**Kick-off: six-axis robot arm for machine tending**

We are a specialist robot maker and sell through dealers. Their customers are small machine shops that want to load lathes, mills and presses without a robot engineer on the staff. They need a floor-standing, six-axis industrial arm. We plan 300 a year.

What it must do:
- Reach 1,141 mm from the base axis to the tool flange.
- Carry 8 kg anywhere in its range, with the load's centre 111 mm beyond the flange and 64 mm off its axis. Close to the flange it must bear 160 N at low speed.
- Return to a taught point within ±0.1 mm.
- Swing at least 300° about the base, at 200°/s when empty.
- Hold its position when power fails. Base, shoulder and elbow need hard limits that stop the empty arm from full speed.

What it must fit:
- Floor: four M8 bolts on a 300 mm square.
- Tool: ISO 9409-1-50-4-M6.
- Our existing cabinet: power stages for three large drives at 48 V; rails of 36, 24 and 5 V; 350 W on average.
- Grippers: 24 V at 2 A, two inputs and two outputs, available at the wrist.
- Aisles between machines: the body no wider than 480 mm.

Conditions: coolant mist and chips, IP54, two-shift work.

Dealers install it with a workshop crane and a pallet truck, so it may weigh 90 kg at most. They also repair it on site. A shoulder or elbow motor or gearbox must come out without lifting the arm off its base.

The arm without cabinet should cost us no more than €9,000 to make, so that dealers can offer the complete robot at about €24,000. Processes and suppliers are open.

**Design reasoning**

**What the load asks of each axis**

1. **Link lengths.** The shoulder stands 108 mm ahead of the base axis. The upper arm is 502 mm, the forearm 485 and the hand 70. With the arm 77° forward and the elbow at the end of its range (66° up), the flange is at 108 + 502 sin 77° + 555 cos 11° = 1,142 mm.

2. **Torques.** I estimate 7.9 kg for the upper arm, 4.5 for the elbow housing, 6.8 for tube and fork, and 3.5 for the wrist.

| Axis | Needed with 8 kg | Lasting / peak at low speed |
|---|---|---|
| Shoulder | (22.8 × 0.502 + 7.9 × 0.25) × 9.81 = 132 N m | 214 / 286 |
| Elbow | 53 load + 37 forearm = 90 N m | 105 / 140 |
| Roll, tilt | 78.5 N × 0.192 m = 15 N m | 21 / 27 and 21 / 28 |
| Flange | 78.5 N × 0.064 m = 5 N m | 12 / 16 |

With 160 N at the flange, the elbow needs 160 × 0.555 + 37 = 126 N m, and the shoulder about 173. Both stay below the peaks.

**Where the heavy motors go**

3. **Shoulder and elbow motors sit low in the turret.** The usual layout puts motor and reducer in each joint. An elbow drive of this size weighs 4.6 kg, which at 502 mm adds 23 N m to the shoulder. I drive both joints through four-bar linkages instead.

4. **Shoulder linkage.** A 190 mm crank pair pulls a 395 mm coupler, which swings two 402 mm rockers. Short links then push on levers of the arm. This multiplies torque by at least 2.04. Without it, motor, belt and gearbox give 3.5 × 40/18 × 20 × 0.9 = 140 N m at peak and 105 lasting, short of 132.

5. **Elbow linkage.** Two parallelograms in series keep a 220 mm crank on the shoulder axis parallel to the forearm. The shoulder then carries the forearm's weight but not its moment. At 66° the rear rod sees 140 / (0.22 × cos 66°) = 1.6 kN, shared by two bearings of 2.4 kN static rating each.

6. **Motors pass through the cheeks.** A motor with brake and encoder is 92 mm long, and its pulley stands 30 mm further out. Wholly outside the cheeks, this would make the turret 496 mm wide. Passed through them, it is 414 mm over the covers.

**Backlash, bought only where it shows**

7. **Base: a 50:1 strain wave gear.** At full reach 0.1 mm is 18 arcseconds, and no weight holds the teeth to one side. A planetary gearbox has minutes of play. At 225°/s the motor turns at 1,875 rpm; 100:1 would need 3,750, where a stepper has little torque left.

8. **Shoulder and elbow: 20:1 planetary gearboxes.** Weight mostly keeps their teeth on one flank, which serves the price. A 17-bit encoder reads each crank shaft, and a third reads the elbow itself. One step of the last is 10 arcseconds, or 0.03 mm at the flange. The shoulder's cranks are pressed on, so that no key play lies between encoder and arm.

9. **Geared closed-loop steppers throughout.** They cost less than servos and run from the cabinet's 48 and 36 V. Geared down, the shoulder's motor holds 132 N m with 3.5 × 132 / 286 = 1.6 N m, which helps to stay within 350 W.

10. **Slewing bearing.** With 160 N at the flange, the stretched arm tips it with about 330 N m, or 4 × 330 / 0.305 = 4.3 kN on the race. It bears 110 kN static, and its wide bore leaves room for gear and cables.

**A wrist fed by one thin cable**

11. **Three small motors ride on forearm and wrist**, each with its driver board beside it. Running their phases from the cabinet would take three more motor cables through base and shoulder. One 6.5 mm cable now carries supply and bus.

12. **Tilt.** Two belts and a 5:1 gearbox give 14.1:1 across the fork. Jack screws tension both belts.

13. **Turning cables.** In the base, four cables wind in a flat sleeve like a clock spring, which allows 390° for the 354° between stops and 2 × 14° in their buffers. A slip ring there would have to carry three motors' phases. Roll and tilt have small slip rings, so no cable flexes inside the wrist.

**Frame, links and stops**

14. **Plates, not castings.** Cheeks, arm sides and fork arms are 6061 plate. At 300 a year a casting would still need every seat bored, and patterns besides. Cranks, rockers and links are 7075, their pins and shafts 42CrMo4.

15. **Pivots.** Most link bearings stand 1 mm proud of their link and so set the gap to the next. A brake stop near upright puts an estimated 4.8 kN on each ear pivot and 3.2 kN on each short link. Those get double-row bearings of 9.6 and 5.4 kN.

16. **Stops.** The empty arm at full swing holds ½ × 12 × 3.93² = 93 J. A pin drives a steel striker against polyurethane bars in the base. The elbow has two buffers on the arm's spine, and the shoulder's cranks meet polyurethane rings.

17. **Narrower swing.** With its one pin alone, the base would always swing 354°, and the arm could strike someone in an aisle. So four M8 holes lead through the turntable into the slewing ring, each closed by a 20 mm screw. A 30 mm screw in its place reaches 5 mm below the ring and meets the striker sooner: at 147° or 94.5° to the left, at 94.5° or 57° to the right. The buffers then give up to 14° more. The hardest stop, 9.7 kN, acts 2.4 mm below the ring and bends the screw to about 880 N/mm²; class 12.9 yields near 1,100.

**Making**
- 6061 and 7075 plates and blocks: milled from two faces where possible. A cheek's bearing seats are bored in one set-up with its dowel holes.
- Shafts, pins and posts: turned; splines hobbed, journals ground.
- Front web and cable plates: laser-cut 5052 sheet; the web is bent.
- Six covers: injection-moulded ABS, 3 mm walls, 1° draft. Screw seats and bosses are moulded in.
- Gaskets: cut from adhesive EPDM foam.
- Bought: motors, gearboxes, strain wave set, bearings, belts, pulleys, encoders, slip rings, buffers and connectors.

**Assembly and service**
1. Fit striker, buffers and cable coil in the base.
2. Add turntable and slewing bearing, the four stop holes closed by short screws in thread sealant. Set the outer ring true to 0.01 mm with a dial gauge, then the gear case, and dowel the case.
3. Fit gear and base motor. Plug in its cable, lead the other three out through the drum's sides, and fit the lid.
4. Build wrist, fork and forearm; close the upper arm round them.
5. Pin the linkages, slide on the right cheek, and set both on the drum. Then add the left cheek.
6. Fit gearboxes, motors and belts from outside; lay cables, zero encoders, close the covers.

For a repair, prop the arm and take off one oval cover. Motor with bracket, belt and gearbox then come out sideways. The gearbox needs a puller, since its spline is bonded.

To keep the arm out of an aisle, swap a short stop screw on either side for one of two long ones of class 12.9, which the parts list still lacks, again in sealant, and set the controller's range to end before it.

**Check against the brief**
- Reach 1,141 mm: met, 1,142.
- 8 kg and 160 N: met by static torque; endurance to be tested.
- Two-shift work: not shown. The life of gears, belts and pivots must be worked out.
- ±0.1 mm: to be tested. Play in the wrist gearboxes is the main risk. An arcminute at the tilt is 0.02 mm at the flange, so a limit for it must be set and ordered.
- Swing of 300°: met, 352°. 200°/s: to be tested; designed for 225.
- Holding without power: met by calculation. The elbow's brake holds 4 × 2.22 × 20 = 178 N m against 126.
- Hard limits: fitted on all three axes; to be tested. The elbow's overloads its linkage, see below.
- Floor bolts and tool flange: met.
- Cabinet voltages: met. 350 W: to be tested.
- Gripper supply: designed for 2.5 A, two inputs and two outputs; to be tested warm.
- Width 480 mm: met, 414 over the covers and 455 across the corners of the base.
- IP54: to be tested.
- Coolant mist: not shown. EPDM swells in oil, so gaskets and cable grommets need an oil-resistant rubber such as NBR. Coolant can crack stressed ABS, so the covers need a soak test.
- 90 kg: met by estimate. My rough sum of all parts is 78 kg, over the design mass of 70, so the first arm must be weighed.
- Repair on site: met for the motors. Not shown for the gearboxes: their flanges need threads for the puller, and the force that frees the bond must be worked out.
- €9,000: not costed; quotes must be added up first. Steppers, planetary gearboxes, a single strain wave gear and plate construction serve it.

Trade-off I accept:
- A stepper doesn't give full torque at full speed.

Open before release:
- After a full-speed hit on the elbow's stop, the bearings of rear rod and guide rocker must be inspected. 60 J in 9 mm is 6.7 kN on average, much of it through the rod, whose two bearings at each end bear 4.8 kN. It needs larger bearings or a longer buffer.
- With the elbow beyond 55° and the forearm rolled 45° to 135° either way, a fork cover can hit the upper arm. The controller must exclude this, which isn't confirmed; otherwise the elbow's downward range must end at 55°.

design.py (build123d, millimetres) builds the pieces and their assembly, and ends with product, the parts list, where each made piece names the folder of its shop programs. Its other words: bodies: what moves as one, the first standing still; joins: how the copies of a body hold; joints: a tree, each at 0 in the pose drawn; stops: copies that meet at the end of a range; loops: pins that close a linkage; couples: gears, screws, belts and cables; cables: drawn only; order: each copy with the way it comes from, and how far; show: about six seconds of the product at work; stands: false if it is held, hung or bolted down; mounted: what a wall, door or bench holds; yearly: how many are made in a year; spec: the ratings, loads, sizes and flows of such a product; drives: what moves each axis; tools: tool points with their payload; unit: two parts of one bought reducer or screw; tolerances: datums, sizes and fits that matter, by piece. Part 1 of 5:

FILE: design.py
"""Six-axis industrial robot arm, 1141 mm reach, whose shoulder and elbow are moved through four-bar linkages."""

import math
from functools import cache

from build123d import *


# The robot faces -y, and +x is its left. Links are drawn in side view: X runs back, Y up, Z to the left.
# Plates lie with their inner face on Z = 0. An outline is a row of (x, y, radius); a negative radius is a hollow.

# ---- Axes and pose
SHOULDER = (-108, 476)
UPPER_ARM = 502
FOREARM = 485
WRIST = 70
BASE_TURN = 71  # the base's front, from the turret's
LEAN = -9  # upper arm, forward from upright
ELBOW_BEND = 26.5  # forearm, down from square to the upper arm
BASE_RANGE, LEAN_RANGE, ELBOW_RANGE = (-176, 176), (-13, 85), (-66, 57)
ROLL_RANGE, TILT_RANGE, FLANGE_RANGE = (-171, 171), (-119, 119), (-300, 300)
# Buffered stops, just beyond the ranges
BASE_STOPS, ELBOW_STOPS, TILT_STOPS = (-177, 177), (-67.5, 58.5), (-121, 121)
STOP_SLEEVE, STOP_GROOVE, STOP_SQUEEZE, TILT_PEG = (10, 13, 5), 14, 0.2, (32, -90)  # tilt: a sleeved peg in an arc groove; its radius and angle
# Axis 1: a pin under the slewing ring meets a striker, which slides in a channel of the base between two buffers. 90 J take 14 degrees
STOP_PIN, STOP_PIN_OUT, STOP_PIN_TURN = (8, 22), 5, 30
# Short M8 screws close four more holes; one of 30 instead meets the striker sooner, at 147, 94.5, -57 or -94.5 degrees
STOP_SCREW_TURNS, STOP_SCREW_SEAT = (60, 112.5, 270, 307.5), 7
STRIKER_ARC, STRIKER_NOSE, BUFFER_ARC, ABUTMENT_ARC, BASE_BUFFER, ABUTMENT_TOP = 16, 12, 50, 12, (15, 18), 25
# Elbow: two buffers on the spine, one for the housing's tail and one for the guide rocker. 60 J take 9 mm
ELBOW_BUFFER, ELBOW_BUFFER_STUD, ELBOW_BUFFER_AT = (32, 32), (8, 12), (165, 116)
SHOULDER_BUFFER, BUFFER_SQUEEZE, LEAN_STOPS = (64, 12), 1, (-13.7, 91.5)  # a rubber ring on each trunnion, which the cranks meet at both ends

# ---- Screws
CLEARANCE = {3: 3.4, 4: 4.5, 5: 5.5, 6: 6.6, 8: 9}
COUNTERBORE = {3: 6.5, 4: 8, 5: 10, 6: 11, 8: 15}
COUNTERSINK = 2.24  # ISO 10642 head over thread
PITCH = {3: 0.5, 4: 0.7, 5: 0.8, 6: 1, 8: 1.25}
CAP_KEY, FLAT_KEY, SET_KEY = {3: 2.5, 4: 3, 5: 4, 6: 5, 8: 6}, {3: 2, 4: 2.5, 5: 3, 6: 4, 8: 5}, {4: 2, 6: 3, 8: 4}
BUTTON_HEAD = {3: (5.7, 1.65), 8: (14, 4.4)}
CAP_HEAD = {3: 5.5, 4: 7, 5: 8.5, 6: 10, 8: 13}
LEAD_IN = 0.5
SLIP, WIDE_SLIP = 0.02, 0.15  # come off a pilot: a turned one, a large milled one
PRESS, SEAT = 0.025, 0.01  # interference: of a diamond pin, at a bearing's ring
BOND = 0.1  # room for retaining compound
SHIM = 0.5  # picked at assembly in steps of 0.05, so that a pair of bearings keeps 0.05 of end play
SHIMS = {20: 26, 30: 35, 40: 50}  # outside, by bore
KEYS = {25: (8, 7, 4), 14: (5, 5, 3), 10: (3, 3, 1.8)}  # DIN 6885 A, by shaft: width, height, depth in the shaft
SPLINE, SMALL_SPLINE = (20, 0.5, 38), (12, 0.5, 22)  # hobbed involute teeth: nominal diameter, module, teeth
SPLINE_ANGLE, SPLINE_SHIFT, SPLINE_RELIEF = 20, -0.1, (2.4, 5.2, 1.2)  # the relief falls, runs and rises
GASKET_T, GASKET_SEAT, GASKET_PLAY, GASKET_LAND = 1.5, 1, 0.2, 1.2  # foam, squeezed by a third

# ---- Bearings: bore, outside, width
LINK_BEARING = (12, 28, 8)  # 6001
ROD_BEARING_FLANGE = (30.5, 1.5)  # F6001
ROCKER_BEARING = (20, 42, 16)  # 3004, two rows, at ear and knee; the shoulder's brake puts up to 4.8 kN on it
LEVER_BEARING = (15, 32, 13)  # 3002, two rows, at the lift link's lower end; up to 3.2 kN
SHAFT_BEARING = (20, 42, 12)  # 6004
SHOULDER_BEARING = (40, 62, 12)  # 6908
ELBOW_BEARING = (20, 37, 9)  # 6904
ROLL_BEARING = (45, 58, 7)  # 71809
TILT_BEARING = (30, 42, 7)  # 6806
FLANGE_BEARING = (30, 55, 10)  # crossed rollers
SLEWING_BEARING = (270, 340, 18)  # wire races
SLEWING_SPLIT, SLEWING_INNER_PCD, SLEWING_OUTER_PCD, SLEWING_SCREWS = 305, 286, 324, 12
RING_PIN, RING_PIN_OUT, PIN_SLOT_W, PIN_SLOT_TRAVEL = (8, 20), 8, 8.1, 1.5  # each ring is clocked by one pin in a radial slot, which leaves its centring free

# ---- Base
BASE_R, BASE_T = 190, 8
FLOOR_BOLTS, FLOOR_HOLE, EAR_R = 300, 9, 14
EAR_HOLES, EAR_HOLE = [(153, 130), (130, 153)], CLEARANCE[6]  # ISO 273 for M6
RING_R, RING_TOP, RING_FLAT = 179, 49, 38
LEDGE, ROOM_R, ROOM_FLOOR = 30, 155, 6
PANEL, PANEL_Z = (72, 36, 3), 29
PANEL_SCREWS = [(-29, -12), (29, -12), (-29, 12), (0, 12), (29, 12)]
INLET, INLET_FLANGE, INLET_Z, INLET_SCREWS = (55, 13), (67, 15.4), 18, [(-30.55, 0), (30.55, 0)]  # D-sub, shell 5
SCREWLOCK = (5, 7, 8)  # across flats, height, stud
SADDLE_TURN, SADDLE, SADDLE_SEAT, SADDLE_SCREWS = 55, (132.3, 168, 25.3, 20), 14, [(161.5, -5), (161.5, 5)]  # from and to what radius, top, width
SADDLE_SLOTS, SADDLE_SQUEEZE = (150.3, 139), 0.8  # two cables lie in each, one on the other
COIL_WALL, COIL_WALL_TOP, COIL_GAP = (131.5, 134.5), 42, (20, 100)  # round the cables' coil
PEDESTAL_TOP, WAVE_SEAL = 21, (60, 80, 8)

# ---- Base drive: NEMA 34 motor on a strain wave gear, cup set 32
WAVE_D, WAVE_W, WAVE_PCD, WAVE_SCREWS, WAVE_RATIO = 110, 14, 100, 12, 50
CUP_D, CUP_L, CUP_BOSS, CUP_BORE, CUP_PCD, CUP_SCREWS, CUP_THREAD = 80.7, 23.8, (52, 6.8), 26, 40, 8, 8
GENERATOR, GENERATOR_HUB = (77, 13.7), (31.4, 6.2)
CASE_D, CASE_FLANGE, CASE_TOP, CASE_PCD, CASE_MOUTH, MOTOR_FLANGE_T = 116, (75, 59), 70, 134, (112, 4), 8
CASE_FLOAT = 0.5  # in the turntable, so that it can be set true to the slewing bearing
BASE_MOTOR_L, BASE_SHAFT_L, BASE_BRAKE, BASE_TORQUE, END_WASHER = 80, 32.5, (66, 30), 4.5, (5.3, 20, 2)

# ---- Cables: hybrid motor cable, wrist supply and bus, a wrist motor's lead, an encoder's lead
MOTOR_CABLE, BUS_CABLE, MOTOR_LEAD, ENCODER_LEAD = 9, 6.5, 5, 5
# In the base, the cables of base, shoulder, elbow and wrist lie one above the other in a flat sleeve, which stands on edge and winds like a clock spring.
# It is 1970 long, and gives 390 degrees or more between gear case and wall
COIL_CABLES, SLEEVE_WALL = (MOTOR_CABLE, MOTOR_CABLE, MOTOR_CABLE, BUS_CABLE), 0.3
COIL_START, COIL_END, COIL_PITCH, COIL_STEP = (66.5, 212), (126.5, -30), 10, 4  # radius and angle, on the turret and on the base
ANCHOR_ARC, ANCHOR_W, ANCHOR_FOOT, ANCHOR_SQUEEZE = 26, 15.5, 12, 0.4
RISER_W, RISERS = 12, (20, 10, 0, -10)
CHANNEL_HALF, CHANNEL_DEPTH, CHANNEL_Z, WINDOW_Z = 13, 17, (110, 221), (102, 134)  # from the drum into a cheek
CABLE_PLATE, CABLE_PLATE_T, CABLE_PLATE_SCREWS = [(-32, 150), (38, 150), (14, 228), (-56, 228)], 2, [(-34, 190), (20, 190)]
CABLE_PLATE_SEAT = 2.3  # deeper than the sheet is thick, so that the cheek seats on the drum alone

# ---- Turret
DISC_Z, DISC_TOP, DISC_LAND, DISC_PLUGS = 50, 63, 1, [(-156, 18), (156, 18)]
DRUM_R, DRUM_WALL, DRUM_SIDE, DRUM_TOP = 127, 5, 19, 161
DRUM_LEDGE, DRUM_MOUTH, DRUM_GASKET = 10, (-77, 77, -92, 92, 20), (-83, 83, -98, 98, 26)
LID_T, CAP_D, CAP_FOOT_D, CAP_H, CAP_PCD = 4, 76, 86, 40, 78
CHEEK_X, CHEEK_T, CHEEK_FOOT, CHEEK_BEVEL, CHEEK_INNER_BEVEL = 97, 29, 83, 2, 4
BOSS_BLEND = 3  # a cone at the foot of each boss; a cutter passes between two of them
CHEEK_OUT = CHEEK_X + CHEEK_T
DRUM_MID = CHEEK_X - DRUM_SIDE / 2
DRUM_SCREWS = [(s * DRUM_MID, y) for s in (1, -1) for y in (-62, 0, 62)]
DRUM_DOWELS = [(DRUM_MID, 31), (-DRUM_MID, -31)]
LID_SCREWS = [(s * x, t * y) for x, y in ((DRUM_MID, 62), (20, 102)) for s in (1, -1) for t in (1, -1)]
FOOT_SCREWS = [(y, z) for y in (-48, 48) for z in (80, 115, 150)]
FOOT_DOWELS, FOOT_THREADS = [(-24, 98), (24, 132)], [(24, 98), (-24, 132)]
DOWEL_D, DOWEL_OUT, DOWEL_POSITION = 10, 13, {4: 0.02, 6: 0.02, 8: 0.026, 10: 0.026}
OVAL_AT, OVAL_TURN, OVAL_SPAN, OVAL_R = (-47, 263), 105.5, 203, 106
OVAL_WALL_H, OVAL_H, OVAL_TOP_R, OVAL_SEAT, OVAL_RECESS = 57, 74, 81, 54, 1.5
OVAL_SCREWS = [(x, y) for x in (22, 183) for y in (-98, 98)] + [(OVAL_SPAN + 98, 0)]
OVAL_STUDS, OVAL_STUD_H = [(OVAL_SPAN + 1, -13), (OVAL_SPAN + 1, 27)], 65
OVAL_BOSS_R, OVAL_BOSS_H = 78, 14
OVAL_OUTLETS, OUTLET_W = {BUS_CABLE: 146, ENCODER_LEAD: 166}, 12  # by cable: its place along the cover
OVAL_GROOVE = (100.5, 105)  # for the gasket
COVER_WALL, DRAFT = 3, 1
BOSS_D, BOSS_X, BOSS_PILOT, BOSS_PCD = 80, 68, 3, 56
RIM_D, RIM_SEAT = 84, 3  # of a gearbox's cartridge
COLLAR_D, TRUNNION_D, TRUNNION_X, TRUNNION_BORE, TRUNNION_HOLE = 45, 70, 56, 26, (3.5, 5)
EAR, EAR_POST_D, EAR_FLANGE, EAR_PCD, EAR_SEAT = (-115, 586), 30, (52, 10), 42, 8

# ---- Main drives: NEMA 34 motor, 5M belt, planetary gearbox
MOTOR_SIDE, MOTOR_L, MOTOR_BRAKE, MOTOR_PILOT, MOTOR_HOLES, MOTOR_SHAFT = 86, 65, (80, 19), 73, 69.6, 14
MOTOR_ENCODER, KIT_ENCODER, MOTOR_SOCKET = (36, 12), (74, 8), (14, 7)
MOTOR_WINDOW, MOTOR_CAP_R, MOTOR_CAP_H, MOTOR_CAP_FOOT, MOTOR_CAP_PCD = 91, (61, 46), 29.5, 14, 104
BRACKET_H, BRACKET_T, BRACKET_SEAT, BRACKET_TRAVEL = 36, 6, 14, 3
BRACKET_SCREWS = [(x, y) for x in (-53.5, 53.5) for y in (-12, 12)]
GEARBOX_SIDE, GEARBOX_HOLES, GEARBOX_PILOT, GEARBOX_IN, GEARBOX_OUT, GEARBOX_FLANGE = 80, 66, 74, 26, 36, 10
BELT_W, PULLEY_W, PULLEY_Z, PULLEY_FLANGE = 20, 21, 44, 1
BELT_5M, BELT_8M = (5, 1.2, 0.5, 3, 2), (8, 1.55, 0.69, 5.2, 3.3)  # pitch, back and land from the cords, tooth width and height
MOTOR_TEETH, INPUT_TEETH = 18, 40
SHOULDER_BELT, ELBOW_BELT = 76, 108  # teeth
SHOULDER_BELT_TURN, ELBOW_BELT_TURN = 112, 95  # from the motor to the gearbox
CRANK_GEARBOX, MOTOR_TORQUE = 20, 3.5
SHAFT_D, SPLINE_L, SPLINE_END, SHAFT_END = 25, 24, 123, 118
CRANK_KEY, ELBOW_KEY, PULLEY_KEY = 20, 36, 16
CRANK_SEAT, CRANK_SEAT_RELIEF = 25.05, 24.9  # H7/t6: the shoulder's encoder reads the shaft, so its cranks are pressed on
HOLDER_D, HOLDER_L, HOLDER_SPIGOT = 12, 7, 7
ENCODER_D, ENCODER_H, ENCODER_SCREWS, MAGNET = 36, 12, [(-23, 0), (23, 0)], (6, 3)

# ---- Linkages
LINK_T, EYE_R, GAP, LIP_D = 10, 20, 1, 23
PIN_SEAT, PIN_HEAD, PIN_RELIEF, CRANK_PIN_CAP = 3, (17, 3), (30, 0.5), (32, 1.5)
CRANK_AT, CRANK_L, CRANK_TURN, CRANK_X, CRANK_HUB_R = (-135, 388), 190, 162, 45, 32
COUPLER_L, COUPLER_X = 395, CRANK_X + LINK_T + GAP
WEB_FROM, WEB_TO, WEB_T, WEB_Y, WINDOW_TO, WINDOW_HALF, WINDOW_CORNER = 78, 345, 12, -19, 228, 29, 14
WEB_SCREWS = [(x, WEB_Y + WEB_T / 2) for x in (125, 190, 260, 325)]
WEB_HOLES = [(x, s * 41) for x in (102, 158) for s in (1, -1)]
ROCKER_L, ROCKER_X = 402, COUPLER_X + LINK_T + GAP
ROCKER_KNEE, ROCKER_HEEL = (160, 45), (335, 75)  # radius and angle; place
ROCKER_EYE_R, ROCKER_EYE_T, ROCKER_LIP, BEARING_CAP = 26, 19, 36, (25, 4)
ROCKER_TIE, TIE_D, TIE_PILOT = (352, 56), 20, 16  # beyond the sweep of the elbow couplers
LEVER, LIFT_LINK_T = (190, -21), 13  # radius and angle on the upper arm
LEVER_PIN_HEAD, LEVER_LIP, LEVER_SPOT = (20, 1.5), 27, 0.5  # the spot face lets the pin's head pass under the rocker
TAIL, GUIDE_AT, GUIDE_HALF, GUIDE_R, ELBOW_CRANK_HALF, ELBOW_HUB_R = 220, (0, 109), 23, 16, 20, 27
TONGUE = 10
ROD_L, ROD_R, ROD_HEAD_L, ROD_FORK, ROD_BRIDGE, ROD_NOTCH = UPPER_ARM - GUIDE_AT[1], 21, 190, 130, (162, 320), 12
ROD_HEAD_T, ROD_WEB, ROD_RIBS, ROD_RIB = 7.5, 4, (202, 241, 280), (3, 4)  # a rib's width and height

# ---- Upper arm
ARM_X, ARM_T, FOOT_X, FOOT_R = 42, 10, GUIDE_HALF + GAP, 42
NOSE, NOSE_R = (-58, 111), 20
FOOT_PLATE_SCREWS, FOOT_PLATE_DOWELS = [NOSE, (-20, 64), (26, 68), (26, 136)], [(-32, 134), (3, 80)]
SPINE_FRONT, SPINE_FROM, SPINE_CREASE, SPINE_TOP, SPINE_NOSE = -60, 172, 282, (-8, 382), (20, -60)  # the nose: length and heading
SPINE_SCREWS, SPINE_DOWELS = [(-40, 182), (14, 240), (-50, 276), (8, 276), (-20, 330)], [(-22, 182), (-21, 276)]
SHEET_T, SHEET_R, APRON_HALF, APRON_TAPER = 2, 4, 36, (24, 44)
WEB_TOP_SCREWS, WEB_FOOT_SCREWS = [(14, -18), (14, 18)], [(s * (FOOT_X + 6), -7) for s in (1, -1)]
CROSS_PIN_AT, CROSS_PIN_D, CROSS_PIN_L = (-9.5, 400), 5, 95
ARM_COVER_LOW, ARM_COVER_R, ARM_COVER_TOP_R, ARM_COVER_WALL_H, ARM_COVER_H = 178, (65, 53), (51, 48), 15, 23
ARM_COVER_SCREWS = [(s * u, v) for u, v in ((55, 186), (53, 246)) for s in (1, -1)]
ARM_COVER_FACE_SCREWS = {1: [(0, 372), (0, 408), (-20, 480), (20, 480)], -1: [(0, 372)]}
ACCESSORY_HOLES = [(-30, 308), (30, 308)]
ARM_RIB, ARM_RIB_T, ARM_GASKET_W, PORT_D = [(0, 190, 30), (0, 300, 42), (0, UPPER_ARM, 43.5)], 1.5, 5, 10  # the cover's inner rib, and a tube under each port, press on a gasket
SEALING_WASHER = (3.1, 6, 0.5)
ARM_BOSS_H, ARM_SOCKET_AT, BLOCK_AT, BLOCK = 22, (14, 460), (-4, 196), (40, 54, 22)
ARM_BOSS_SCREWS, ARM_BOSS_SEAT = [(-29, 447), (29, 447)], 38.5
BLOCK_SCREWS, BLOCK_TOP_SCREWS, BLOCK_SEAT, GLANDS = [(-28, 230), (22, 230), (-4, 152)], [(0, -22), (0, 22)], 18.5, (-11, 11)
BLOCK_ROOM, BLOCK_GASKET = (-17, 12, -17, 17, 4), (-22, 18, -27, 27, 6)

# ---- Elbow housing and tube
HOUSING_HALF, HOUSING_H, HOUSING_FRONT, HOUSING_BACK, SIDE_T, RING_T = 33, 39, -36, 192, 6, 5
ROLL_SPAN, BAY_D, BAY_END, ROLL_WALL, ROLL_POCKET = 42, 54, 25, 7, (183, 29.5, -30)
SLIP_RING, SLIP_RING_ROTOR = (12, 53.8, 12), 30  # bore, outside, width
SIDE_SCREWS, SIDE_DOWELS = [(u, v) for u in (-14, 26) for v in (-32, 32)], [(7, -33), (7, 33)]
TAIL_SCREWS = [(108, -20), (140, -3), (170, 13), (170, 29), (203, 30)]
RING_SCREWS = [(x, y) for x in (-26, 26) for y in (-32, 32)]
ELBOW_LID_T, ELBOW_LID_SCREWS = 13, [(-31, -12), (-31, 12), (187.5, -20), (187.5, 20)]
ELBOW_SOCKET_AT, ELBOW_PORT_AT, ELBOW_BOARD_AT = (48, -13), (10, -16), (125, 0)
HUB_CABLE_AT, HUB_CABLE_D, RING_LAND = (0, -10.2), 7.5, 0.2
ELBOW_LID_ROOM, ELBOW_GASKET = (-8, 176, -25, 25, 8), (-13, 185.3, -32, 32, 10.8)
TUBE_D, TUBE_BORE, TUBE_NECK_BORE, TUBE_PCD, TUBE_PLUG_Z, HUB_PCD, HUB_T = 68, 44, 30, 56, 14, 37.5, 6

# ---- Wrist drives: NEMA 23 gearmotors; for the tilt a NEMA 24 motor, 5M belt, planetary gearbox and 8M belt
SMALL_SIDE, SMALL_BRAKE, SMALL_PILOT, SMALL_HOLES, SMALL_SHAFT = 57, (57, 20), 38.1, 47.1, 8
GEARMOTORS = {"roll": (76, 1.9, 16), "flange": (56, 1.2, 15)}  # the motor's length and torque, the head's ratio
HEAD_D, HEAD_L, HEAD_PILOT, HEAD_PCD, SMALL_SPLINE_L = 48, 40, 22, 32, 12.5
TILT_TORQUE, TILT_SIDE, TILT_L, TILT_SHAFT = 2.2, 60, 65, 10
TILT_GEARBOX, TILT_GEAR_D, TILT_GEAR_L, TILT_GEAR_PILOT, TILT_GEAR_PCD, TILT_GEAR_NECK = 5, 52, 47, 26, 40, 28
PINION_TEETH, WRIST_TEETH, TILT_BELT_1, TILT_BELT_2, TILT_BELT_TURN = 22, 28, 53, 67, 176
TILT_PULLEY_X, TILT_PCD, GEAR_TRAVEL, SLIDE_TRAVEL = 49, 20, 3, 5  # gearbox and motor slide, each pushed by a jack screw, to tension the belts
SLIDE_T, SLIDE_SCREWS, SLIDE_WASHER = 5, [(22.5, 0), (0, 24), (0, -24)], (4.3, 12, 1.6)  # they stand clear of the belt
SLIDE_BOSS, SLIDE_FLOOR = (7, 2.5), 1  # each has a boss, which runs in a slot of the fork arm and is closed toward the motor
GEAR_JACK, SLIDE_JACK, JACK_BOSS = (0, 25), (-21, -28), (12, 38)
CAPSULE, CAPSULE_FLANGE, CAPSULE_PCD, CAPSULE_STUB, CAPSULE_BOSS = (22, 26), (56, 2.5), 50, (7.8, 11), 6  # a slip ring on the tilt axis, so that no cable flexes there
CABLE_BORE, DRIVE_BUSH_L, CAPSULE_LEADS = 22, 6, 4.5

# ---- Fork and wrist, measured back from the wrist centre
FORK_X, FORK_ARM_T, FORK_FLOOR, FORK_H, FORK_R = 39, 15, 8, 45, (47, 44)
CROTCH, CROTCH_T, FORK_WALL, FORK_BACK, FORK_BACK_T, TUBE_PILOT = 132, 8, 6, 272, 14, 3
FORK_SCREWS = [(w, s * v) for w, v in ((150, 32.5), (173, 32.5), (265, 20)) for s in (1, -1)]
FORK_CABLE_WAY, FORK_THROAT, FORK_STEP = (9, 23), 27.5, 180
FORK_ROOM = [(0, 0, 38.5), (180, -30.5, 8), (218, -55, -20), (249, -26, 8), (249, 26, 8), (218, 55, -20), (180, 30.5, 8)]
FORK_DOWELS, CROTCH_SCREWS = [(161.5, 35), (161.5, -35)], [(CROTCH + CROTCH_T / 2, v) for v in (-28, 28)]
FORK_COVER_SPAN, FORK_COVER_TOP_R, FORK_COVER_WALL_H, FORK_COVER_H, FORK_BOSS_H = 236, (36, 33), 13, 21, 19
FORK_COVER_SEAT, FORK_COVER_SCREWS, FORK_STUDS, FORK_STUD_H = 11.5, [(-43, 0), (218, -39.5), (218, 39.5)], [(68, -18), (68, 18)], 20
WRIST_HALF, WRIST_H, WRIST_FRONT, WRIST_WALL, WRIST_BACK, WRIST_POCKET = 38, 44, -40, 11, 108, (102, 30, -31)
NOSE_SPHERE, NOSE_CENTRE, NOSE_COLLAR, NOSE_BLEND = 75, -49.5, 67, 6
NOSE_L, NOSE_SEAT, NOSE_SCREWS = 20.5, 6, [(x, y) for x in (-28, 28) for y in (-36, 36)]
NOSE_DOWELS = [(-33, 0), (33, 0)]
WRIST_LID_T, WRIST_LID_SCREWS = 12, [(w, y) for w in (-28, 16, 62, 101) for y in (-34, 34)]
TOOL_SOCKETS, WRIST_BOARD_AT, FORK_BOARD_AT = [(-22, -18), (-22, 18)], (46, 0), (78, 0)
BOARD_BOSS, WRIST_LID_ROOM, WRIST_GASKET = 3, (-29, 98, -28, 28, 6), (-33.2, 105, -32, 32, 10)
FLANGE_D, FLANGE_T, FLANGE_PCD, FLANGE_RECESS, FLANGE_PIN = 63, 9, 50, (31.5, 6), 6  # ISO 9409-1-50-4-M6
SEAL, DRIVE_PIN_AT, DRIVE_PIN_D = (35, 47, 7), (0, 11), 4
SOCKET_L, PLUG_H, PLUG_L = 13, 30, 26
PLUG_PEGS = [(-27.3, 7.15), (-27.3, -7.15), (27.3, 7.15)]  # Micro-Fit 3.0 headers
BOARD, BOARD_R, BOARD_HOLES = (64, 44, 1.6), 3, [(x, y) for x in (-28, 28) for y in (-18, 18)]


# ---- Places that follow from the sizes
def polar(radius, angle, centre=(0, 0)):
    return (centre[0] + radius * math.cos(math.radians(angle)), centre[1] + radius * math.sin(math.radians(angle)))


def heading(a, b):
    return math.degrees(math.atan2(b[1] - a[1], b[0] - a[0]))


def shifted(points, centre, turn=0):
    return [polar(math.hypot(*p[:2]), heading((0, 0), p) + turn, centre) + tuple(p[2:]) for p in points]


def crossing(a, a_way, b, b_way):
    """Where two lines meet; each is a point and a heading."""
    return polar(math.dist(a, b) * math.sin(math.radians(b_way - heading(a, b))) / math.sin(math.radians(b_way - a_way)), a_way, a)


def ring(diameter, count, start=0):
    return [polar(diameter / 2, start + 360 * k / count) for k in range(count)]


def square(side):
    return [(x * side / 2, y * side / 2) for x, y in ((1, 1), (-1, 1), (-1, -1), (1, -1))]


def pitch_radius(teeth, form=BELT_5M):
    return teeth * form[0] / (2 * math.pi)


def belt_centres(small, large, teeth, form=BELT_5M):
    """The distance between two pulleys that a belt of so many teeth goes round."""
    r1, r2, length = pitch_radius(small, form), pitch_radius(large, form), teeth * form[0]
    centres = length / 2
    for _ in range(30):
        slope = math.asin((r2 - r1) / centres)
        centres = (length - math.pi * (r1 + r2) - 2 * slope * (r2 - r1)) / (2 * math.cos(slope))
    return centres


def spline_sizes(spline):
    """A splined shaft's tip and root diameters, and its teeth's thickness on the pitch circle."""
    d, module, _ = spline
    tip = d + 2 * SPLINE_SHIFT * module
    return tip, tip - 4.5 * module, module * (math.pi / 2 + 2 * SPLINE_SHIFT * math.tan(math.radians(SPLINE_ANGLE)))


CRANK_PIN = polar(CRANK_L, CRANK_TURN, CRANK_AT)
REACH = math.dist(EAR, CRANK_PIN)
ROCKER_TURN = heading(EAR, CRANK_PIN) + math.degrees(math.acos((ROCKER_L**2 + REACH**2 - COUPLER_L**2) / (2 * ROCKER_L * REACH)))
ROCKER_PIN = polar(ROCKER_L, ROCKER_TURN, EAR)
KNEE_PIN = polar(ROCKER_KNEE[0], ROCKER_TURN + ROCKER_KNEE[1], EAR)
LEVER_PIN = polar(LEVER[0], LEVER[1] + LEAN, SHOULDER)
LIFT_LINK_L = math.dist(LEVER_PIN, KNEE_PIN)
WAVE_Z, BASE_MOTOR_Z = PEDESTAL_TOP + CUP_L, CASE_TOP + MOTOR_FLANGE_T
CASE_SCREWS, MOTOR_FLANGE_SCREWS = [polar(CASE_PCD / 2, turn + step) for turn in (90, 270) for step in (-15, 15)], ring(CASE_PCD, 4, 45)
CASE_DOWELS, INNER_RING_PIN, OUTER_RING_PIN = ring(CASE_PCD, 2, 90), polar(SLEWING_INNER_PCD / 2, STOP_PIN_TURN + 90), polar(SLEWING_OUTER_PCD / 2, 0)
STOP_PIN_AT, STRIKER_TURN, CHANNEL_R = polar(SLEWING_INNER_PCD / 2, STOP_PIN_TURN), STOP_PIN_TURN + 180, (COIL_WALL[1] + ROOM_R) / 2
STOP_SCREWS = [polar(SLEWING_INNER_PCD / 2, turn) for turn in STOP_SCREW_TURNS]
RISER_X, COIL_TURNS = -COIL_START[0], 4 + (COIL_END[1] + BASE_TURN - COIL_START[1]) / 360
SLEEVE_T, POD_FLOORS = MOTOR_CABLE + 2 * SLEEVE_WALL, [ROOM_FLOOR + 0.1 + sum(COIL_CABLES[:k]) + (k + 1) * SLEEVE_WALL for k in range(5)]
ANCHOR_SCREWS = [polar(COIL_START[0] + 0.5, COIL_START[1] + turn) for turn in (4.5, ANCHOR_ARC - 4.5)]
EAR_SCREWS = ring(EAR_PCD, 4)[:3]
MOTOR_CAP_SCREWS = [p for turn in (-12, 12) for p in ring(MOTOR_CAP_PCD, 4, turn)]
BLOCK_THREADS = BLOCK_SCREWS + shifted(BLOCK_TOP_SCREWS, BLOCK_AT)
GEARBOX_AT = {1: CRANK_AT, -1: SHOULDER}  # by side: the left cheek drives the shoulder, the right one the elbow
BELT_TURN = {1: SHOULDER_BELT_TURN, -1: ELBOW_BELT_TURN}
BELT_TEETH = {1: SHOULDER_BELT, -1: ELBOW_BELT}
MOTOR_AT = {s: polar(-belt_centres(MOTOR_TEETH, INPUT_TEETH, BELT_TEETH[s]), BELT_TURN[s], GEARBOX_AT[s]) for s in (1, -1)}
TILT_GEAR_AT = (belt_centres(PINION_TEETH, WRIST_TEETH, TILT_BELT_2, BELT_8M), 0)
TILT_MOTOR_AT = polar(-belt_centres(MOTOR_TEETH, INPUT_TEETH, TILT_BELT_1), TILT_BELT_TURN, TILT_GEAR_AT)
TILT_GEAR_SCREWS = ring(TILT_GEAR_PCD, 6, 30 + 180 / PINION_TEETH)
CAPSULE_SCREWS = ring(CAPSULE_PCD, 3, 60)
KEYWAY_TOP = {d: d / 2 + height - depth + 0.3 for d, (_, height, depth) in KEYS.items()}
HUB_PIN_AT, PULLEY_PIN_AT = (0, HUB_PCD / 2), (TILT_PCD / 2, 0)
TUBE_SCREWS = [polar(TUBE_PCD / 2, turn + step) for turn in (0, 180) for step in (-45, 0, 45)]
TUBE_END = FORK_BACK - TUBE_PILOT - FOREARM
ROLL_BACK = HOUSING_FRONT + ROLL_SPAN
SLIP_RING_AT = ((ROLL_BACK + HUB_T + BAY_END) / 2, 0)
ELBOW_SEATS = [  # of the buffers on the spine's back: place, and the heading of the buffer
    (shifted([(ELBOW_BUFFER_AT[0], -HOUSING_H - ELBOW_BUFFER[1])], (0, UPPER_ARM), ELBOW_STOPS[0])[0], ELBOW_STOPS[0] + 90),
    (shifted([(ELBOW_BUFFER_AT[1], GUIDE_R + ELBOW_BUFFER[1])], GUIDE_AT, ELBOW_STOPS[1])[0], ELBOW_STOPS[1] - 90)]
WEB_LINE = [  # the front web's inner face, from the top down: corner and bend radius, negative where it is hollow
    (*polar(*SPINE_NOSE, SPINE_TOP), 0), (*SPINE_TOP, SHEET_R), (SPINE_FRONT, SPINE_CREASE, SHEET_R), (SPINE_FRONT, 142, -20),
    (-84, 113, NOSE_R), (-FOOT_R, 18, -20), (-FOOT_R, -15, 0)]


# ---- Features
def flank(side, x, at=(0, 0), turn=0):
    """A face at that distance from the middle plane; its Z points outward."""
    return Pos(at[0], at[1], side * x) * Rot(0, 0, turn) * Rot(0 if side > 0 else 180, 0, 0)


def level(z):
    return Pos(0, 0, z)


def under(z):
    """A face that looks down; its Y is reversed."""
    return Pos(0, 0, z) * Rot(180, 0, 0)


def ahead(x):
    """A face that looks along -X; its X is the piece's Z."""
    return Pos(x, 0, 0) * Rot(0, -90, 0)


def behind(x):
    return Pos(x, 0, 0) * Rot(0, 90, 0)


def above(y):
    """A face that looks along +Y; its Y is the piece's -Z."""
    return Pos(0, y, 0) * Rot(-90, 0, 0)


def below(y):
    return Pos(0, y, 0) * Rot(90, 0, 0)


def facing(at, turn):
    """A face whose Z lies in the XY plane, at that heading."""
    return Pos(*at) * Rot(0, 0, turn) * behind(0)


def crotch(x):
    """A face of the fork that looks back; its X is the fork's Y, its Y the fork's Z."""
    return Location(Plane.YZ.offset(x))


def spine_nose(out=0):
    """The face that the front web's top flange lies on; its X runs down from the bend."""
    return Pos(*SPINE_TOP) * Rot(0, 0, SPINE_NOSE[1]) * above(out)


def flipped(points, side=-1):
    """Points of a side view, as a face on that side has them."""
    return [(p[0], side * p[1]) for p in points]


def contour(*corners):
    """The face inside a taut band that runs anticlockwise round circles (x, y, radius)."""
    runs = []
    for (x0, y0, r0), (x1, y1, r1) in zip(corners, corners[1:] + corners[:1]):
        way = heading((x0, y0), (x1, y1)) + math.degrees(math.asin((r0 - r1) / math.hypot(x1 - x0, y1 - y0)))
        runs.append((polar(r0, way - 90, (x0, y0)), polar(r1, way - 90, (x1, y1)), way))
    edges = []
    for (x, y, r), (_, arrive, before), (leave, end, way) in zip(corners, runs[-1:] + runs, runs):
        if r:
            bend = (way - before) % 360 if r > 0 else -((before - way) % 360)
            edges.append(Edge.make_three_point_arc(arrive, polar(r, before + bend / 2 - 90, (x, y)), leave))
        edges.append(Edge.make_line(leave, end))
    return Face(Wire(edges))


def rounded(*corners):
    """The face inside a polygon (x, y, radius) whose corners are rounded; anticlockwise, negative in a hollow."""
    circles = []
    for before, (x, y, r), after in zip(corners[-1:] + corners, corners, corners[1:] + corners[:1]):
        bend = (heading((x, y), after) - heading(before, (x, y)) + 180) % 360 - 180
        circles.append((*polar(r / math.cos(math.radians(bend / 2)), heading(before, (x, y)) + bend / 2 + 90, (x, y)), r))
    return contour(*circles)


def box(x0, x1, y0, y1, r=0):
    return rounded((x0, y0, r), (x1, y0, r), (x1, y1, r), (x0, y1, r))


def hexagon(across):
    return Face(Wire.make_polygon(ring(across / math.cos(math.radians(30)), 6)))


def disc(diameter, at=(0, 0)):
    return Pos(*at) * Face(Wire.make_circle(diameter / 2))


def annulus(bore, outside, at=(0, 0)):
    return Pos(*at) * Face(Wire.make_circle(outside / 2), [Wire.make_circle(bore / 2)])


def stadium(a, b, width):
    return contour((*a, width / 2), (*b, width / 2))


def arc_band(radius, width, start, end, at=(0, 0)):
    """A curved strip with round ends, anticlockwise from start to end."""
    middle, half = (start + end) / 2, width / 2
    rim = lambda r: Edge.make_three_point_arc(*(polar(r, turn, at) for turn in (start, middle, end)))
    cap = lambda turn, way: Edge.make_three_point_arc(polar(radius - half, turn, at), polar(half, turn + way, polar(radius, turn, at)), polar(radius + half, turn, at))
    return Face(Wire([rim(radius + half), cap(end, 90), rim(radius - half), cap(start, -90)]))


def sector(inner, outer, start, end, r=0):
    """Part of a ring, anticlockwise from start to end; r rounds its corners."""
    rim = lambda radius: Edge.make_three_point_arc(*(polar(radius, turn) for turn in (start, (start + end) / 2, end)))
    face = Face(Wire([rim(outer), rim(inner), *(Edge.make_line(polar(inner, turn), polar(outer, turn)) for turn in (start, end))]))
    return face.fillet_2d(r, face.vertices()) if r else face


def coil_radius(turns):
    """From the inner end: the first turn steps out over the anchor, and the last swings out to the wall."""
    ease = lambda share: math.sin(min(max(share, 0), 1) * math.pi / 2) ** 2
    swing = COIL_END[0] - COIL_START[0] - COIL_PITCH * COIL_TURNS - COIL_STEP
    return COIL_START[0] + COIL_PITCH * turns + COIL_STEP * ease(turns / 0.8) + swing * ease(1 + (turns - COIL_TURNS) / 0.45)


def coil_point(turns, outward=0):
    return polar(coil_radius(turns) + outward, COIL_START[1] + 360 * turns)


def coil_band(width, start, end):
    """A strip along the coil, in arcs of an eighth of a turn at most."""
    count = math.ceil(8 * (end - start))
    rims = [Edge.make_three_point_arc(*(coil_point(start + (end - start) * (k + part) / count, s * width / 2) for part in (0, 0.5, 1))) for s in (1, -1) for k in range(count)]
    return Face(Wire(rims + [Edge.make_line(coil_point(turns, -width / 2), coil_point(turns, width / 2)) for turns in (start, end)]))


def stop_groove(peg, stops, at=(0, 0)):
    """The peg's sleeve meets its ends at these angles."""
    radius, turn = peg
    play = math.degrees((STOP_GROOVE - STOP_SLEEVE[1]) / 2 / radius)
    return arc_band(radius, STOP_GROOVE, turn + stops[0] + play, turn + stops[1] - play, at)


def pad(outline, z0, z1, face=Location(), mode=Mode.ADD):
    extrude(face * level(z0) * outline, amount=z1 - z0, dir=Plane(face).z_dir, mode=mode)


def pocket(outline, z0, z1, face=Location()):
    pad(outline, z0, z1, face, Mode.SUBTRACT)


def spun(profile):
    """The solid that a profile (radius, z) sweeps about Z."""
    return Solid.revolve(Face(Wire.make_polygon([(r, 0, z) for r, z in profile])), 360, Axis.Z)


def turned(profile, face=Location(), mode=Mode.ADD):
    revolve(face * Face(Wire.make_polygon([(r, 0, z) for r, z in profile])), Axis(face.position, Plane(face).z_dir), mode=mode)


def stepped(*steps, bore=0, lead=LEAD_IN):
    """The profile of a shaft, from z and diameter in turn: z0, d, z1, d, z2 ... Both ends are chamfered; a seat rises from its relief in a taper."""
    zs, rs = steps[::2], [d / 2 for d in steps[1::2]]
    taper = lambda r, neighbour: 1.5 if 0 < neighbour - r < BOND else 0
    skin = [p for before, r, after, z0, z1 in zip([0] + rs, rs, rs[1:] + [0], zs, zs[1:]) for p in ((r, z0 + taper(r, before)), (r, z1 - taper(r, after)))]
    return [(bore / 2, zs[0]), (rs[0] - lead, zs[0]), (rs[0], zs[0] + lead), *skin[1:-1], (rs[-1], zs[-1] - lead), (rs[-1] - lead, zs[-1]), (bore / 2, zs[-1])]


def sink(face, points, profile):
    with Locations([face * Pos(*p) for p in points]):
        add(spun([(0, 0), *profile, (0, profile[-1][1])]), mode=Mode.SUBTRACT)


def holes(face, points, diameter, depth):
    """Plain holes; one of a screw's own diameter is tapped."""
    sink(face, points, [(diameter / 2, 0), (diameter / 2, -depth)])


def seats(face, points, diameter, depth):
    """Fitted holes with a lead-in."""
    sink(face, points, [(diameter / 2 + LEAD_IN, 0), (diameter / 2, -LEAD_IN), (diameter / 2, -depth)])


def counterbores(face, points, thread, depth, head):
    wide, narrow = COUNTERBORE[thread] / 2, CLEARANCE[thread] / 2
    sink(face, points, [(wide, 0), (wide, -head), (narrow, -head), (narrow, -depth)])


def countersinks(face, points, thread, depth):
    wide, narrow = COUNTERSINK * thread / 2, CLEARANCE[thread] / 2
    sink(face, points, [(wide, 0), (narrow, narrow - wide), (narrow, -depth)])


def bearing_seats(face, points, depth, bearing=LINK_BEARING, lip=LIP_D, proud=0):
    """A link bearing stands proud, and so sets the gap between two links."""
    holes(face, points, lip, depth)
    seats(face, points, bearing[1] - SEAT, bearing[2] - (GAP if bearing == LINK_BEARING else proud))


def pin_seats(face, points, depth=13):
    """The land takes a link bearing's inner ring, and the relief round it clears the outer one."""
    for p in points:
        pocket(annulus(PIN_HEAD[0], PIN_RELIEF[0], p), -PIN_RELIEF[1], 0, face)
    holes(face, points, 5, depth)
    seats(face, points, LINK_BEARING[0], PIN_SEAT)


def pin_slot(face, at):
    """A radial slot with a lead-in, for a pin of the slewing bearing."""
    ends = [(*polar(s * PIN_SLOT_TRAVEL / 2, heading((0, 0), at), at), PIN_SLOT_W / 2) for s in (-1, 1)]
    pocket(contour(*ends), -RING_PIN_OUT - 1, 0, face)
    extrude(face * contour(*((x, y, r + LEAD_IN) for x, y, r in ends)), amount=-LEAD_IN, taper=45, mode=Mode.SUBTRACT)


def bevel(part, size, *ends):
    """Chamfers the outline of the lowest (0) and the highest (-1) face."""
    chamfer([edge for end in ends for edge in part.faces().sort_by(Axis.Z)[end].outer_wire().edges()], size)


def handed(side):
    """A piece for the right side is the left one's mirror image."""
    if side < 0:
        mirror(about=Plane.XZ, mode=Mode.REPLACE)


def spline_outline(spline, root, play=0):
    """Involute teeth from the root diameter to the nominal diameter; one stands on +X."""
    d, module, teeth = spline
    pitch = module * teeth / 2
    base = pitch * math.cos(math.radians(SPLINE_ANGLE))
    involute = lambda r: math.tan(math.acos(min(base / r, 1))) - math.acos(min(base / r, 1))
    half = lambda r: math.degrees((spline_sizes(spline)[2] + play) / 2 / pitch + involute(pitch) - involute(r))
    low, high, step = root / 2, d / 2, 360 / teeth
    edges = []
    for turn in (k * step for k in range(teeth)):
        edges += [Edge.make_three_point_arc(*(polar(r, turn + s * half(r)) for r in (low, (low + high) / 2, high))) for s in (-1, 1)]
        edges.append(Edge.make_three_point_arc(*(polar(high, turn + s * half(high)) for s in (-1, 0, 1))))
        edges.append(Edge.make_three_point_arc(*(polar(low, turn + a) for a in (half(low), step / 2, step - half(low)))))
    return Face(Wire(edges))


def spline_relief(spline, end, length):
    """Behind the teeth, for the hob to run out: (radius, z), from the shaft's end inward."""
    (tip, root, _), (fall, run, rise), way = spline_sizes(spline), SPLINE_RELIEF, math.copysign(1, end)
    return [(r, end - way * (length + past)) for r, past in ((tip / 2, -fall), (root / 2 - 0.05, 0), (root / 2 - 0.05, run), (tip / 2, run + rise))]


def splines(spline, end, length):
    """Cuts the relief, and the gaps between the teeth, on a shaft's end."""
    relief = spline_relief(spline, end, length)
    turned([*relief, (spline[0], relief[-1][1]), (spline[0], relief[0][1])], mode=Mode.SUBTRACT)
    pocket(Face(Wire.make_circle(spline[0] / 2 + 1), [spline_outline(spline, spline_sizes(spline)[1]).outer_wire()]), *sorted((end, relief[1][1])))


def key_outline(shaft, length):
    half = KEYS[shaft][0] / 2
    return contour((half - length / 2, 0, half), (length / 2 - half, 0, half))


def keyways(shaft, length, places):
    """They lie on +X."""
    for z in places:
        pocket(key_outline(shaft, length), -KEYS[shaft][2], 1, level(z) * behind(shaft / 2))


def hub_keyway(shaft, z0, z1):
    pocket(box(0, KEYWAY_TOP[shaft], -KEYS[shaft][0] / 2, KEYS[shaft][0] / 2), z0, z1)


def keyed_bore(z0, z1):
    seats(level(z1), [(0, 0)], SHAFT_D, z1 - z0)
    hub_keyway(SHAFT_D, z0, z1)


def fork_rim(inset):
    return contour((0, 0, FORK_R[0] - inset), (FORK_COVER_SPAN, 0, FORK_R[1] - inset))


def oval(radius):
    return contour((0, 0, radius), (OVAL_SPAN, 0, radius))

def oval_band(inner, outer):
    return Face(oval(outer).outer_wire(), [oval(inner).outer_wire()])


def arm_seal(width):
    """A band under the arm cover's rib, with an eye round each port."""
    rim = lambda grow: contour(*((x, y, r + grow) for x, y, r in ARM_RIB + ARM_RIB[1:2]))
    eyes = lambda grow: [contour((x, y, PORT_D / 2 + ARM_GASKET_W / 2 + grow), (x * 1.4, y, PORT_D / 2 + ARM_GASKET_W / 2 + grow)) for x, y in ACCESSORY_HOLES]
    room = rim(-width / 2).cut(*eyes(width / 2)).faces()[0]
    return Face(rim(width / 2).outer_wire(), [room.outer_wire(), *(disc(PORT_D + ARM_GASKET_W - width, p).outer_wire() for p in ACCESSORY_HOLES)])


def cable_plate_outline(play=0):
    outline = rounded(*((*p, 4) for p in CABLE_PLATE))
    return Face(outline.outer_wire().offset_2d(play)) if play else outline


def riser_outline(more=0):
    return stadium((RISER_X, RISERS[-1] - 4), (RISER_X, RISERS[0]), RISER_W + more)


def tilt_slots(points, width, travel, z0, z1):
    """To tension a belt."""
    for w, v in points:
        pocket(stadium((w - travel / 2, v), (w + travel / 2, v), width), z0, z1)


def motor_window():
    return box(-MOTOR_WINDOW / 2, MOTOR_WINDOW / 2, -MOTOR_WINDOW / 2, MOTOR_WINDOW / 2, 16)


def drum_outline(radius, half, r):
    """A circle with two flats and rounded corners."""
    face = disc(2 * radius).intersect(box(-half, half, -2 * radius, 2 * radius))[0]
    return face.fillet_2d(r, [v for v in face.vertices() if abs(v.X) > half - 1])


def board_bosses(at, z0, z1):
    for p in shifted(BOARD_HOLES, at):
        pad(disc(7, p), z0, z1)


MIDDLE = [(0, 0)]


# ---- Base and turntable
def make_base():
    ear = FLOOR_BOLTS / 2 + 1
    corner = [(ear + EAR_R + 20, 101, -20), (ear, ear, EAR_R), (101, ear + EAR_R + 20, -20), (0, 0, BASE_R)]
    flat = [(RING_FLAT - 3, RING_R - 3, 3), (3 - RING_FLAT, RING_R - 3, 3), (0, 0, RING_R)]
    saddle, reach = Rot(0, 0, SADDLE_TURN) * level(SADDLE_SEAT), STRIKER_ARC / 2 + BUFFER_ARC
    with BuildPart() as base:
        pad(contour(*(c for k in range(4) for c in shifted(corner, (0, 0), 90 * k))), 0, BASE_T)
        pad(contour(*flat, *shifted(flat, (0, 0), 180)), BASE_T, RING_TOP)
        seats(level(RING_TOP), MIDDLE, SLEWING_BEARING[1] + WIDE_SLIP, RING_TOP - LEDGE)
        holes(level(LEDGE), MIDDLE, 2 * ROOM_R, LEDGE - ABUTMENT_TOP)
        holes(level(LEDGE), MIDDLE, 2 * COIL_WALL[1], LEDGE - ROOM_FLOOR)
        for start, end in ((-reach, reach), (reach + ABUTMENT_ARC, 360 - reach - ABUTMENT_ARC)):  # the channel, on either side of the buffers' two abutments
            pocket(sector(COIL_WALL[1], ROOM_R, STRIKER_TURN + start, STRIKER_TURN + end, 4.5), ROOM_FLOOR, LEDGE)
        turned(stepped(ROOM_FLOOR - 1, WAVE_SEAL[0], PEDESTAL_TOP - 2.5))
        pad(disc(CUP_BOSS[0]), BASE_T, PEDESTAL_TOP)
        turned(stepped(PEDESTAL_TOP - 1, CUP_BORE - SLIP, PEDESTAL_TOP + 3))
        holes(level(PEDESTAL_TOP), ring(CUP_PCD, CUP_SCREWS), CUP_THREAD, 18)
        pad(arc_band(sum(COIL_WALL) / 2, COIL_WALL[1] - COIL_WALL[0], COIL_GAP[1], COIL_GAP[0] + 360), ROOM_FLOOR, COIL_WALL_TOP)
        pocket(box(CHANNEL_R, SADDLE[1] + 0.5, -SADDLE[3] / 2 - 3, SADDLE[3] / 2 + 3, 4.5), 0, LEDGE - SADDLE_SEAT, saddle)
        holes(saddle, SADDLE_SCREWS, 4, 11)
        counterbores(under(0), ring(SLEWING_OUTER_PCD, SLEWING_SCREWS, 15), 6, LEDGE, 7)
        pin_slot(level(LEDGE), OUTER_RING_PIN)
        holes(level(BASE_T), square(FLOOR_BOLTS), FLOOR_HOLE, BASE_T)  # M8 floor bolts
        holes(level(BASE_T), [p for k in range(4) for p in shifted(EAR_HOLES, (0, 0), 90 * k)], EAR_HOLE, BASE_T)
        holes(level(PANEL_Z) * below(-RING_R), PANEL_SCREWS, 3, 7)
        half = (INLET[0] - INLET[1]) / 2
        pocket(contour((-half, 0, INLET[1] / 2), (half, 0, INLET[1] / 2)), -33, 0, level(INLET_Z) * above(RING_R))
        holes(level(INLET_Z) * above(RING_R), INLET_SCREWS, 3, 8)
    return base.part


def make_base_panel():
    with BuildPart() as panel:
        pad(box(-PANEL[0] / 2, PANEL[0] / 2, -PANEL[1] / 2, PANEL[1] / 2, 2), 0, PANEL[2])
        countersinks(level(PANEL[2]), PANEL_SCREWS, 3, PANEL[2])
    return panel.part


def make_stop_striker():
    """Lies on +X. The stop pin runs into a notch on either side of its nose."""
    inner, outer, top, nose = COIL_WALL[1] + 0.3, ROOM_R - 0.3, ROOM_FLOOR + BASE_BUFFER[1], LEDGE + 0.5
    with BuildPart() as striker:
        pad(sector(inner, outer, -STRIKER_ARC / 2, STRIKER_ARC / 2, 1), ROOM_FLOOR, top)
        pad(box(inner + 0.5, SLEWING_SPLIT / 2 - 1, -STRIKER_NOSE / 2, STRIKER_NOSE / 2, 1), top, nose)
        for stop in BASE_STOPS:
            pin = polar(SLEWING_INNER_PCD / 2, stop + 180)
            pocket(disc(STOP_PIN[0] + 1, polar(0.5, stop + 180 - math.copysign(90, stop), pin)), top, nose)
    return striker.part


def make_cable_saddle():
    """Each slot presses its two cables on the base's floor. X runs outward, Y up."""
    inner, outer, top, width = SADDLE
    with BuildPart() as saddle:
        pad(rounded((inner, ROOM_FLOOR + 1, 0), (SADDLE_SLOTS[0], ROOM_FLOOR + 1, 0), (SADDLE_SLOTS[0], SADDLE_SEAT, 0), (outer, SADDLE_SEAT, 0), (outer, top, 1), (inner, top, 3)), -width / 2, width / 2)
        for x, pair in zip(SADDLE_SLOTS, (COIL_CABLES[:2], COIL_CABLES[2:])):
            pocket(stadium((x, 0), (x, ROOM_FLOOR + sum(pair) - SADDLE_SQUEEZE - MOTOR_CABLE / 2), MOTOR_CABLE), -width / 2, width / 2)
        holes(above(top), SADDLE_SCREWS, CLEARANCE[4], top - SADDLE_SEAT)
    return saddle.part


def make_coil_anchor():
    """Hangs under the turntable, and grips the inner end of the cables' sleeve."""
    turns = ANCHOR_ARC / 360
    with BuildPart() as anchor:
        pad(coil_band(ANCHOR_W, 0, turns), ANCHOR_FOOT, DISC_Z)
        pocket(coil_band(SLEEVE_T - ANCHOR_SQUEEZE, -0.01, turns + 0.01), ANCHOR_FOOT, POD_FLOORS[-1])
        holes(level(DISC_Z), ANCHOR_SCREWS, 4, DISC_Z - POD_FLOORS[-1])
    return anchor.part


def make_turntable():
    land, bore = DISC_Z - DISC_LAND, SLEWING_BEARING[0] - WIDE_SLIP
    with BuildPart() as table:
        turned([(0, DISC_Z), (bore / 2 - 4, DISC_Z), (bore / 2 - 4, land - 3), (bore / 2 - LEAD_IN, land - 3), (bore / 2, land - 3 + LEAD_IN), (bore / 2, land),
                (SLEWING_SPLIT / 2 - 2, land), (SLEWING_SPLIT / 2 - 2, DISC_Z), (BASE_R, DISC_Z), (BASE_R, DISC_TOP - 2), (BASE_R - 2, DISC_TOP), (0, DISC_TOP)])
        holes(level(DISC_TOP), MIDDLE, CASE_D + CASE_FLOAT, DISC_TOP - DISC_Z)
        pocket(riser_outline(), DISC_Z, DISC_TOP)
        countersinks(level(DISC_TOP), ANCHOR_SCREWS, 4, DISC_TOP - DISC_Z)
        holes(level(DISC_TOP), CASE_SCREWS + MOTOR_FLANGE_SCREWS + DISC_PLUGS, 6, DISC_TOP - DISC_Z)
        countersinks(under(DISC_Z), DRUM_SCREWS, 8, DISC_TOP - DISC_Z)
        seats(level(DISC_TOP), CASE_DOWELS, 6, DISC_TOP - DISC_Z)
        seats(level(DISC_TOP), DRUM_DOWELS, DOWEL_D, DISC_TOP - DISC_Z)
        holes(under(land), ring(SLEWING_INNER_PCD, SLEWING_SCREWS, 15), 6, 12)
        pin_slot(under(land), *flipped([INNER_RING_PIN]))
        counterbores(level(DISC_TOP), STOP_SCREWS, 8, DISC_TOP - land, STOP_SCREW_SEAT)
    return table.part


def make_gear_case():
    """Hangs from the turntable, and holds the strain wave gear's grease. The cables coil round it."""
    (bore, seal, width), (mouth, depth), foot = WAVE_SEAL, CASE_MOUTH, BASE_T + 1
    with BuildPart() as case:
        turned([(0, foot), (WAVE_D / 2 - 1, foot), (WAVE_D / 2, foot + 1), (WAVE_D / 2, WAVE_Z - 3.5), (CASE_D / 2, WAVE_Z - 2), (CASE_D / 2, DISC_TOP),
                (CASE_FLANGE[0], DISC_TOP), (CASE_FLANGE[0], CASE_TOP), (0, CASE_TOP)])
        pad(box(-CASE_FLANGE[1], CASE_FLANGE[1], -CASE_PCD, CASE_PCD), foot, CASE_TOP, mode=Mode.INTERSECT)
        holes(level(CASE_TOP), MIDDLE, bore + 6, CASE_TOP)
        holes(level(CASE_TOP), MIDDLE, 84, CASE_TOP - foot - width - 2)
        seats(level(CASE_TOP), MIDDLE, mouth, depth + 1)
        seats(level(CASE_TOP - depth - 1), MIDDLE, WAVE_D + SLIP, CASE_TOP - depth - 1 - WAVE_Z)
        seats(under(foot), MIDDLE, seal, width)
        holes(level(WAVE_Z), ring(WAVE_PCD, WAVE_SCREWS), 5, 15)
        holes(level(CASE_TOP), CASE_SCREWS + MOTOR_FLANGE_SCREWS, CLEARANCE[6], CASE_TOP - DISC_TOP)
        seats(level(CASE_TOP), CASE_DOWELS, 6, CASE_TOP - DISC_TOP)
    return case.part


def make_motor_flange():
    mouth, depth = CASE_MOUTH
    with BuildPart() as flange:
        turned(stepped(-depth, mouth - SLIP, 0, 2 * CASE_FLANGE[0], MOTOR_FLANGE_T))
        pad(box(-CASE_FLANGE[1], CASE_FLANGE[1], -CASE_PCD, CASE_PCD), -depth, MOTOR_FLANGE_T, mode=Mode.INTERSECT)
        seats(level(MOTOR_FLANGE_T), MIDDLE, MOTOR_PILOT + SLIP, MOTOR_FLANGE_T + depth)
        holes(under(-depth), MIDDLE, MOTOR_PILOT + 2, depth + 4)
        holes(level(MOTOR_FLANGE_T), square(MOTOR_HOLES), CLEARANCE[5], MOTOR_FLANGE_T + depth)
        holes(level(MOTOR_FLANGE_T), MOTOR_FLANGE_SCREWS, CLEARANCE[6], MOTOR_FLANGE_T)
        holes(level(MOTOR_FLANGE_T), CASE_SCREWS, COUNTERBORE[6], MOTOR_FLANGE_T)  # clear the heads of the gear case's screws
    return flange.part


def make_drum():
    room = drum_outline(DRUM_R - DRUM_WALL, CHEEK_X - DRUM_SIDE, 12)
    with BuildPart() as drum:
        pad(drum_outline(DRUM_R, CHEEK_X, 4), DISC_TOP, DRUM_TOP)
        pocket(room, DISC_TOP, DRUM_TOP - DRUM_LEDGE)
        pocket(box(*DRUM_MOUTH), DRUM_TOP - DRUM_LEDGE, DRUM_TOP)
        pocket(box(*DRUM_GASKET), DRUM_TOP - GASKET_SEAT, DRUM_TOP)
        pocket(box(-CHANNEL_HALF, CHANNEL_HALF, *WINDOW_Z, 6), -CHEEK_X, CHEEK_X, Location(Plane.YZ))
        holes(level(DRUM_TOP), LID_SCREWS, 4, 11)
        holes(under(DISC_TOP), DRUM_SCREWS, 8, 16)
        seats(under(DISC_TOP), flipped(DRUM_DOWELS), DOWEL_D, 13)
        for side in (1, -1):
            holes(Location(Plane.YZ) * flank(side, CHEEK_X), flipped(FOOT_SCREWS, side), 8, DRUM_SIDE + 1)
            seats(Location(Plane.YZ) * flank(side, CHEEK_X), flipped(FOOT_DOWELS, side), DOWEL_D, DOWEL_OUT + 1)
    return drum.part


def make_drum_lid():
    with BuildPart() as lid:
        pad(drum_outline(DRUM_R, CHEEK_X - 0.5, 4), 0, LID_T)
        bevel(lid, 1.5, -1)
        for s in (1, -1):  # finger grips
            pocket(stadium((s * 49, -125), (s * 56, -45), 30), LID_T - 2, LID_T)
            pocket(stadium((s * 56, -40), (s * 100, -36), 20), LID_T - 2, LID_T)
        holes(level(LID_T), MIDDLE, BASE_BRAKE[0] + 2, LID_T)
        countersinks(level(LID_T), LID_SCREWS, 4, LID_T)
        countersinks(under(0), flipped(ring(CAP_PCD, 3, 30)), 3, LID_T)
    return lid.part


def make_encoder_cap():
    """Covers the base motor's brake and encoder."""
    with BuildPart() as cap:
        turned([(0, 0), (CAP_FOOT_D / 2, 0), (CAP_FOOT_D / 2, 13), (CAP_D / 2, 18), (CAP_D / 2, CAP_H - 5), (CAP_D / 2 - 5, CAP_H), (0, CAP_H)])
        holes(under(0), MIDDLE, BASE_BRAKE[0] + 2, 26)
        holes(under(0), MIDDLE, MOTOR_ENCODER[0] + 4, CAP_H - 3)
        holes(under(0), flipped(ring(CAP_PCD, 3, 30)), 3, 8)
    return cap.part
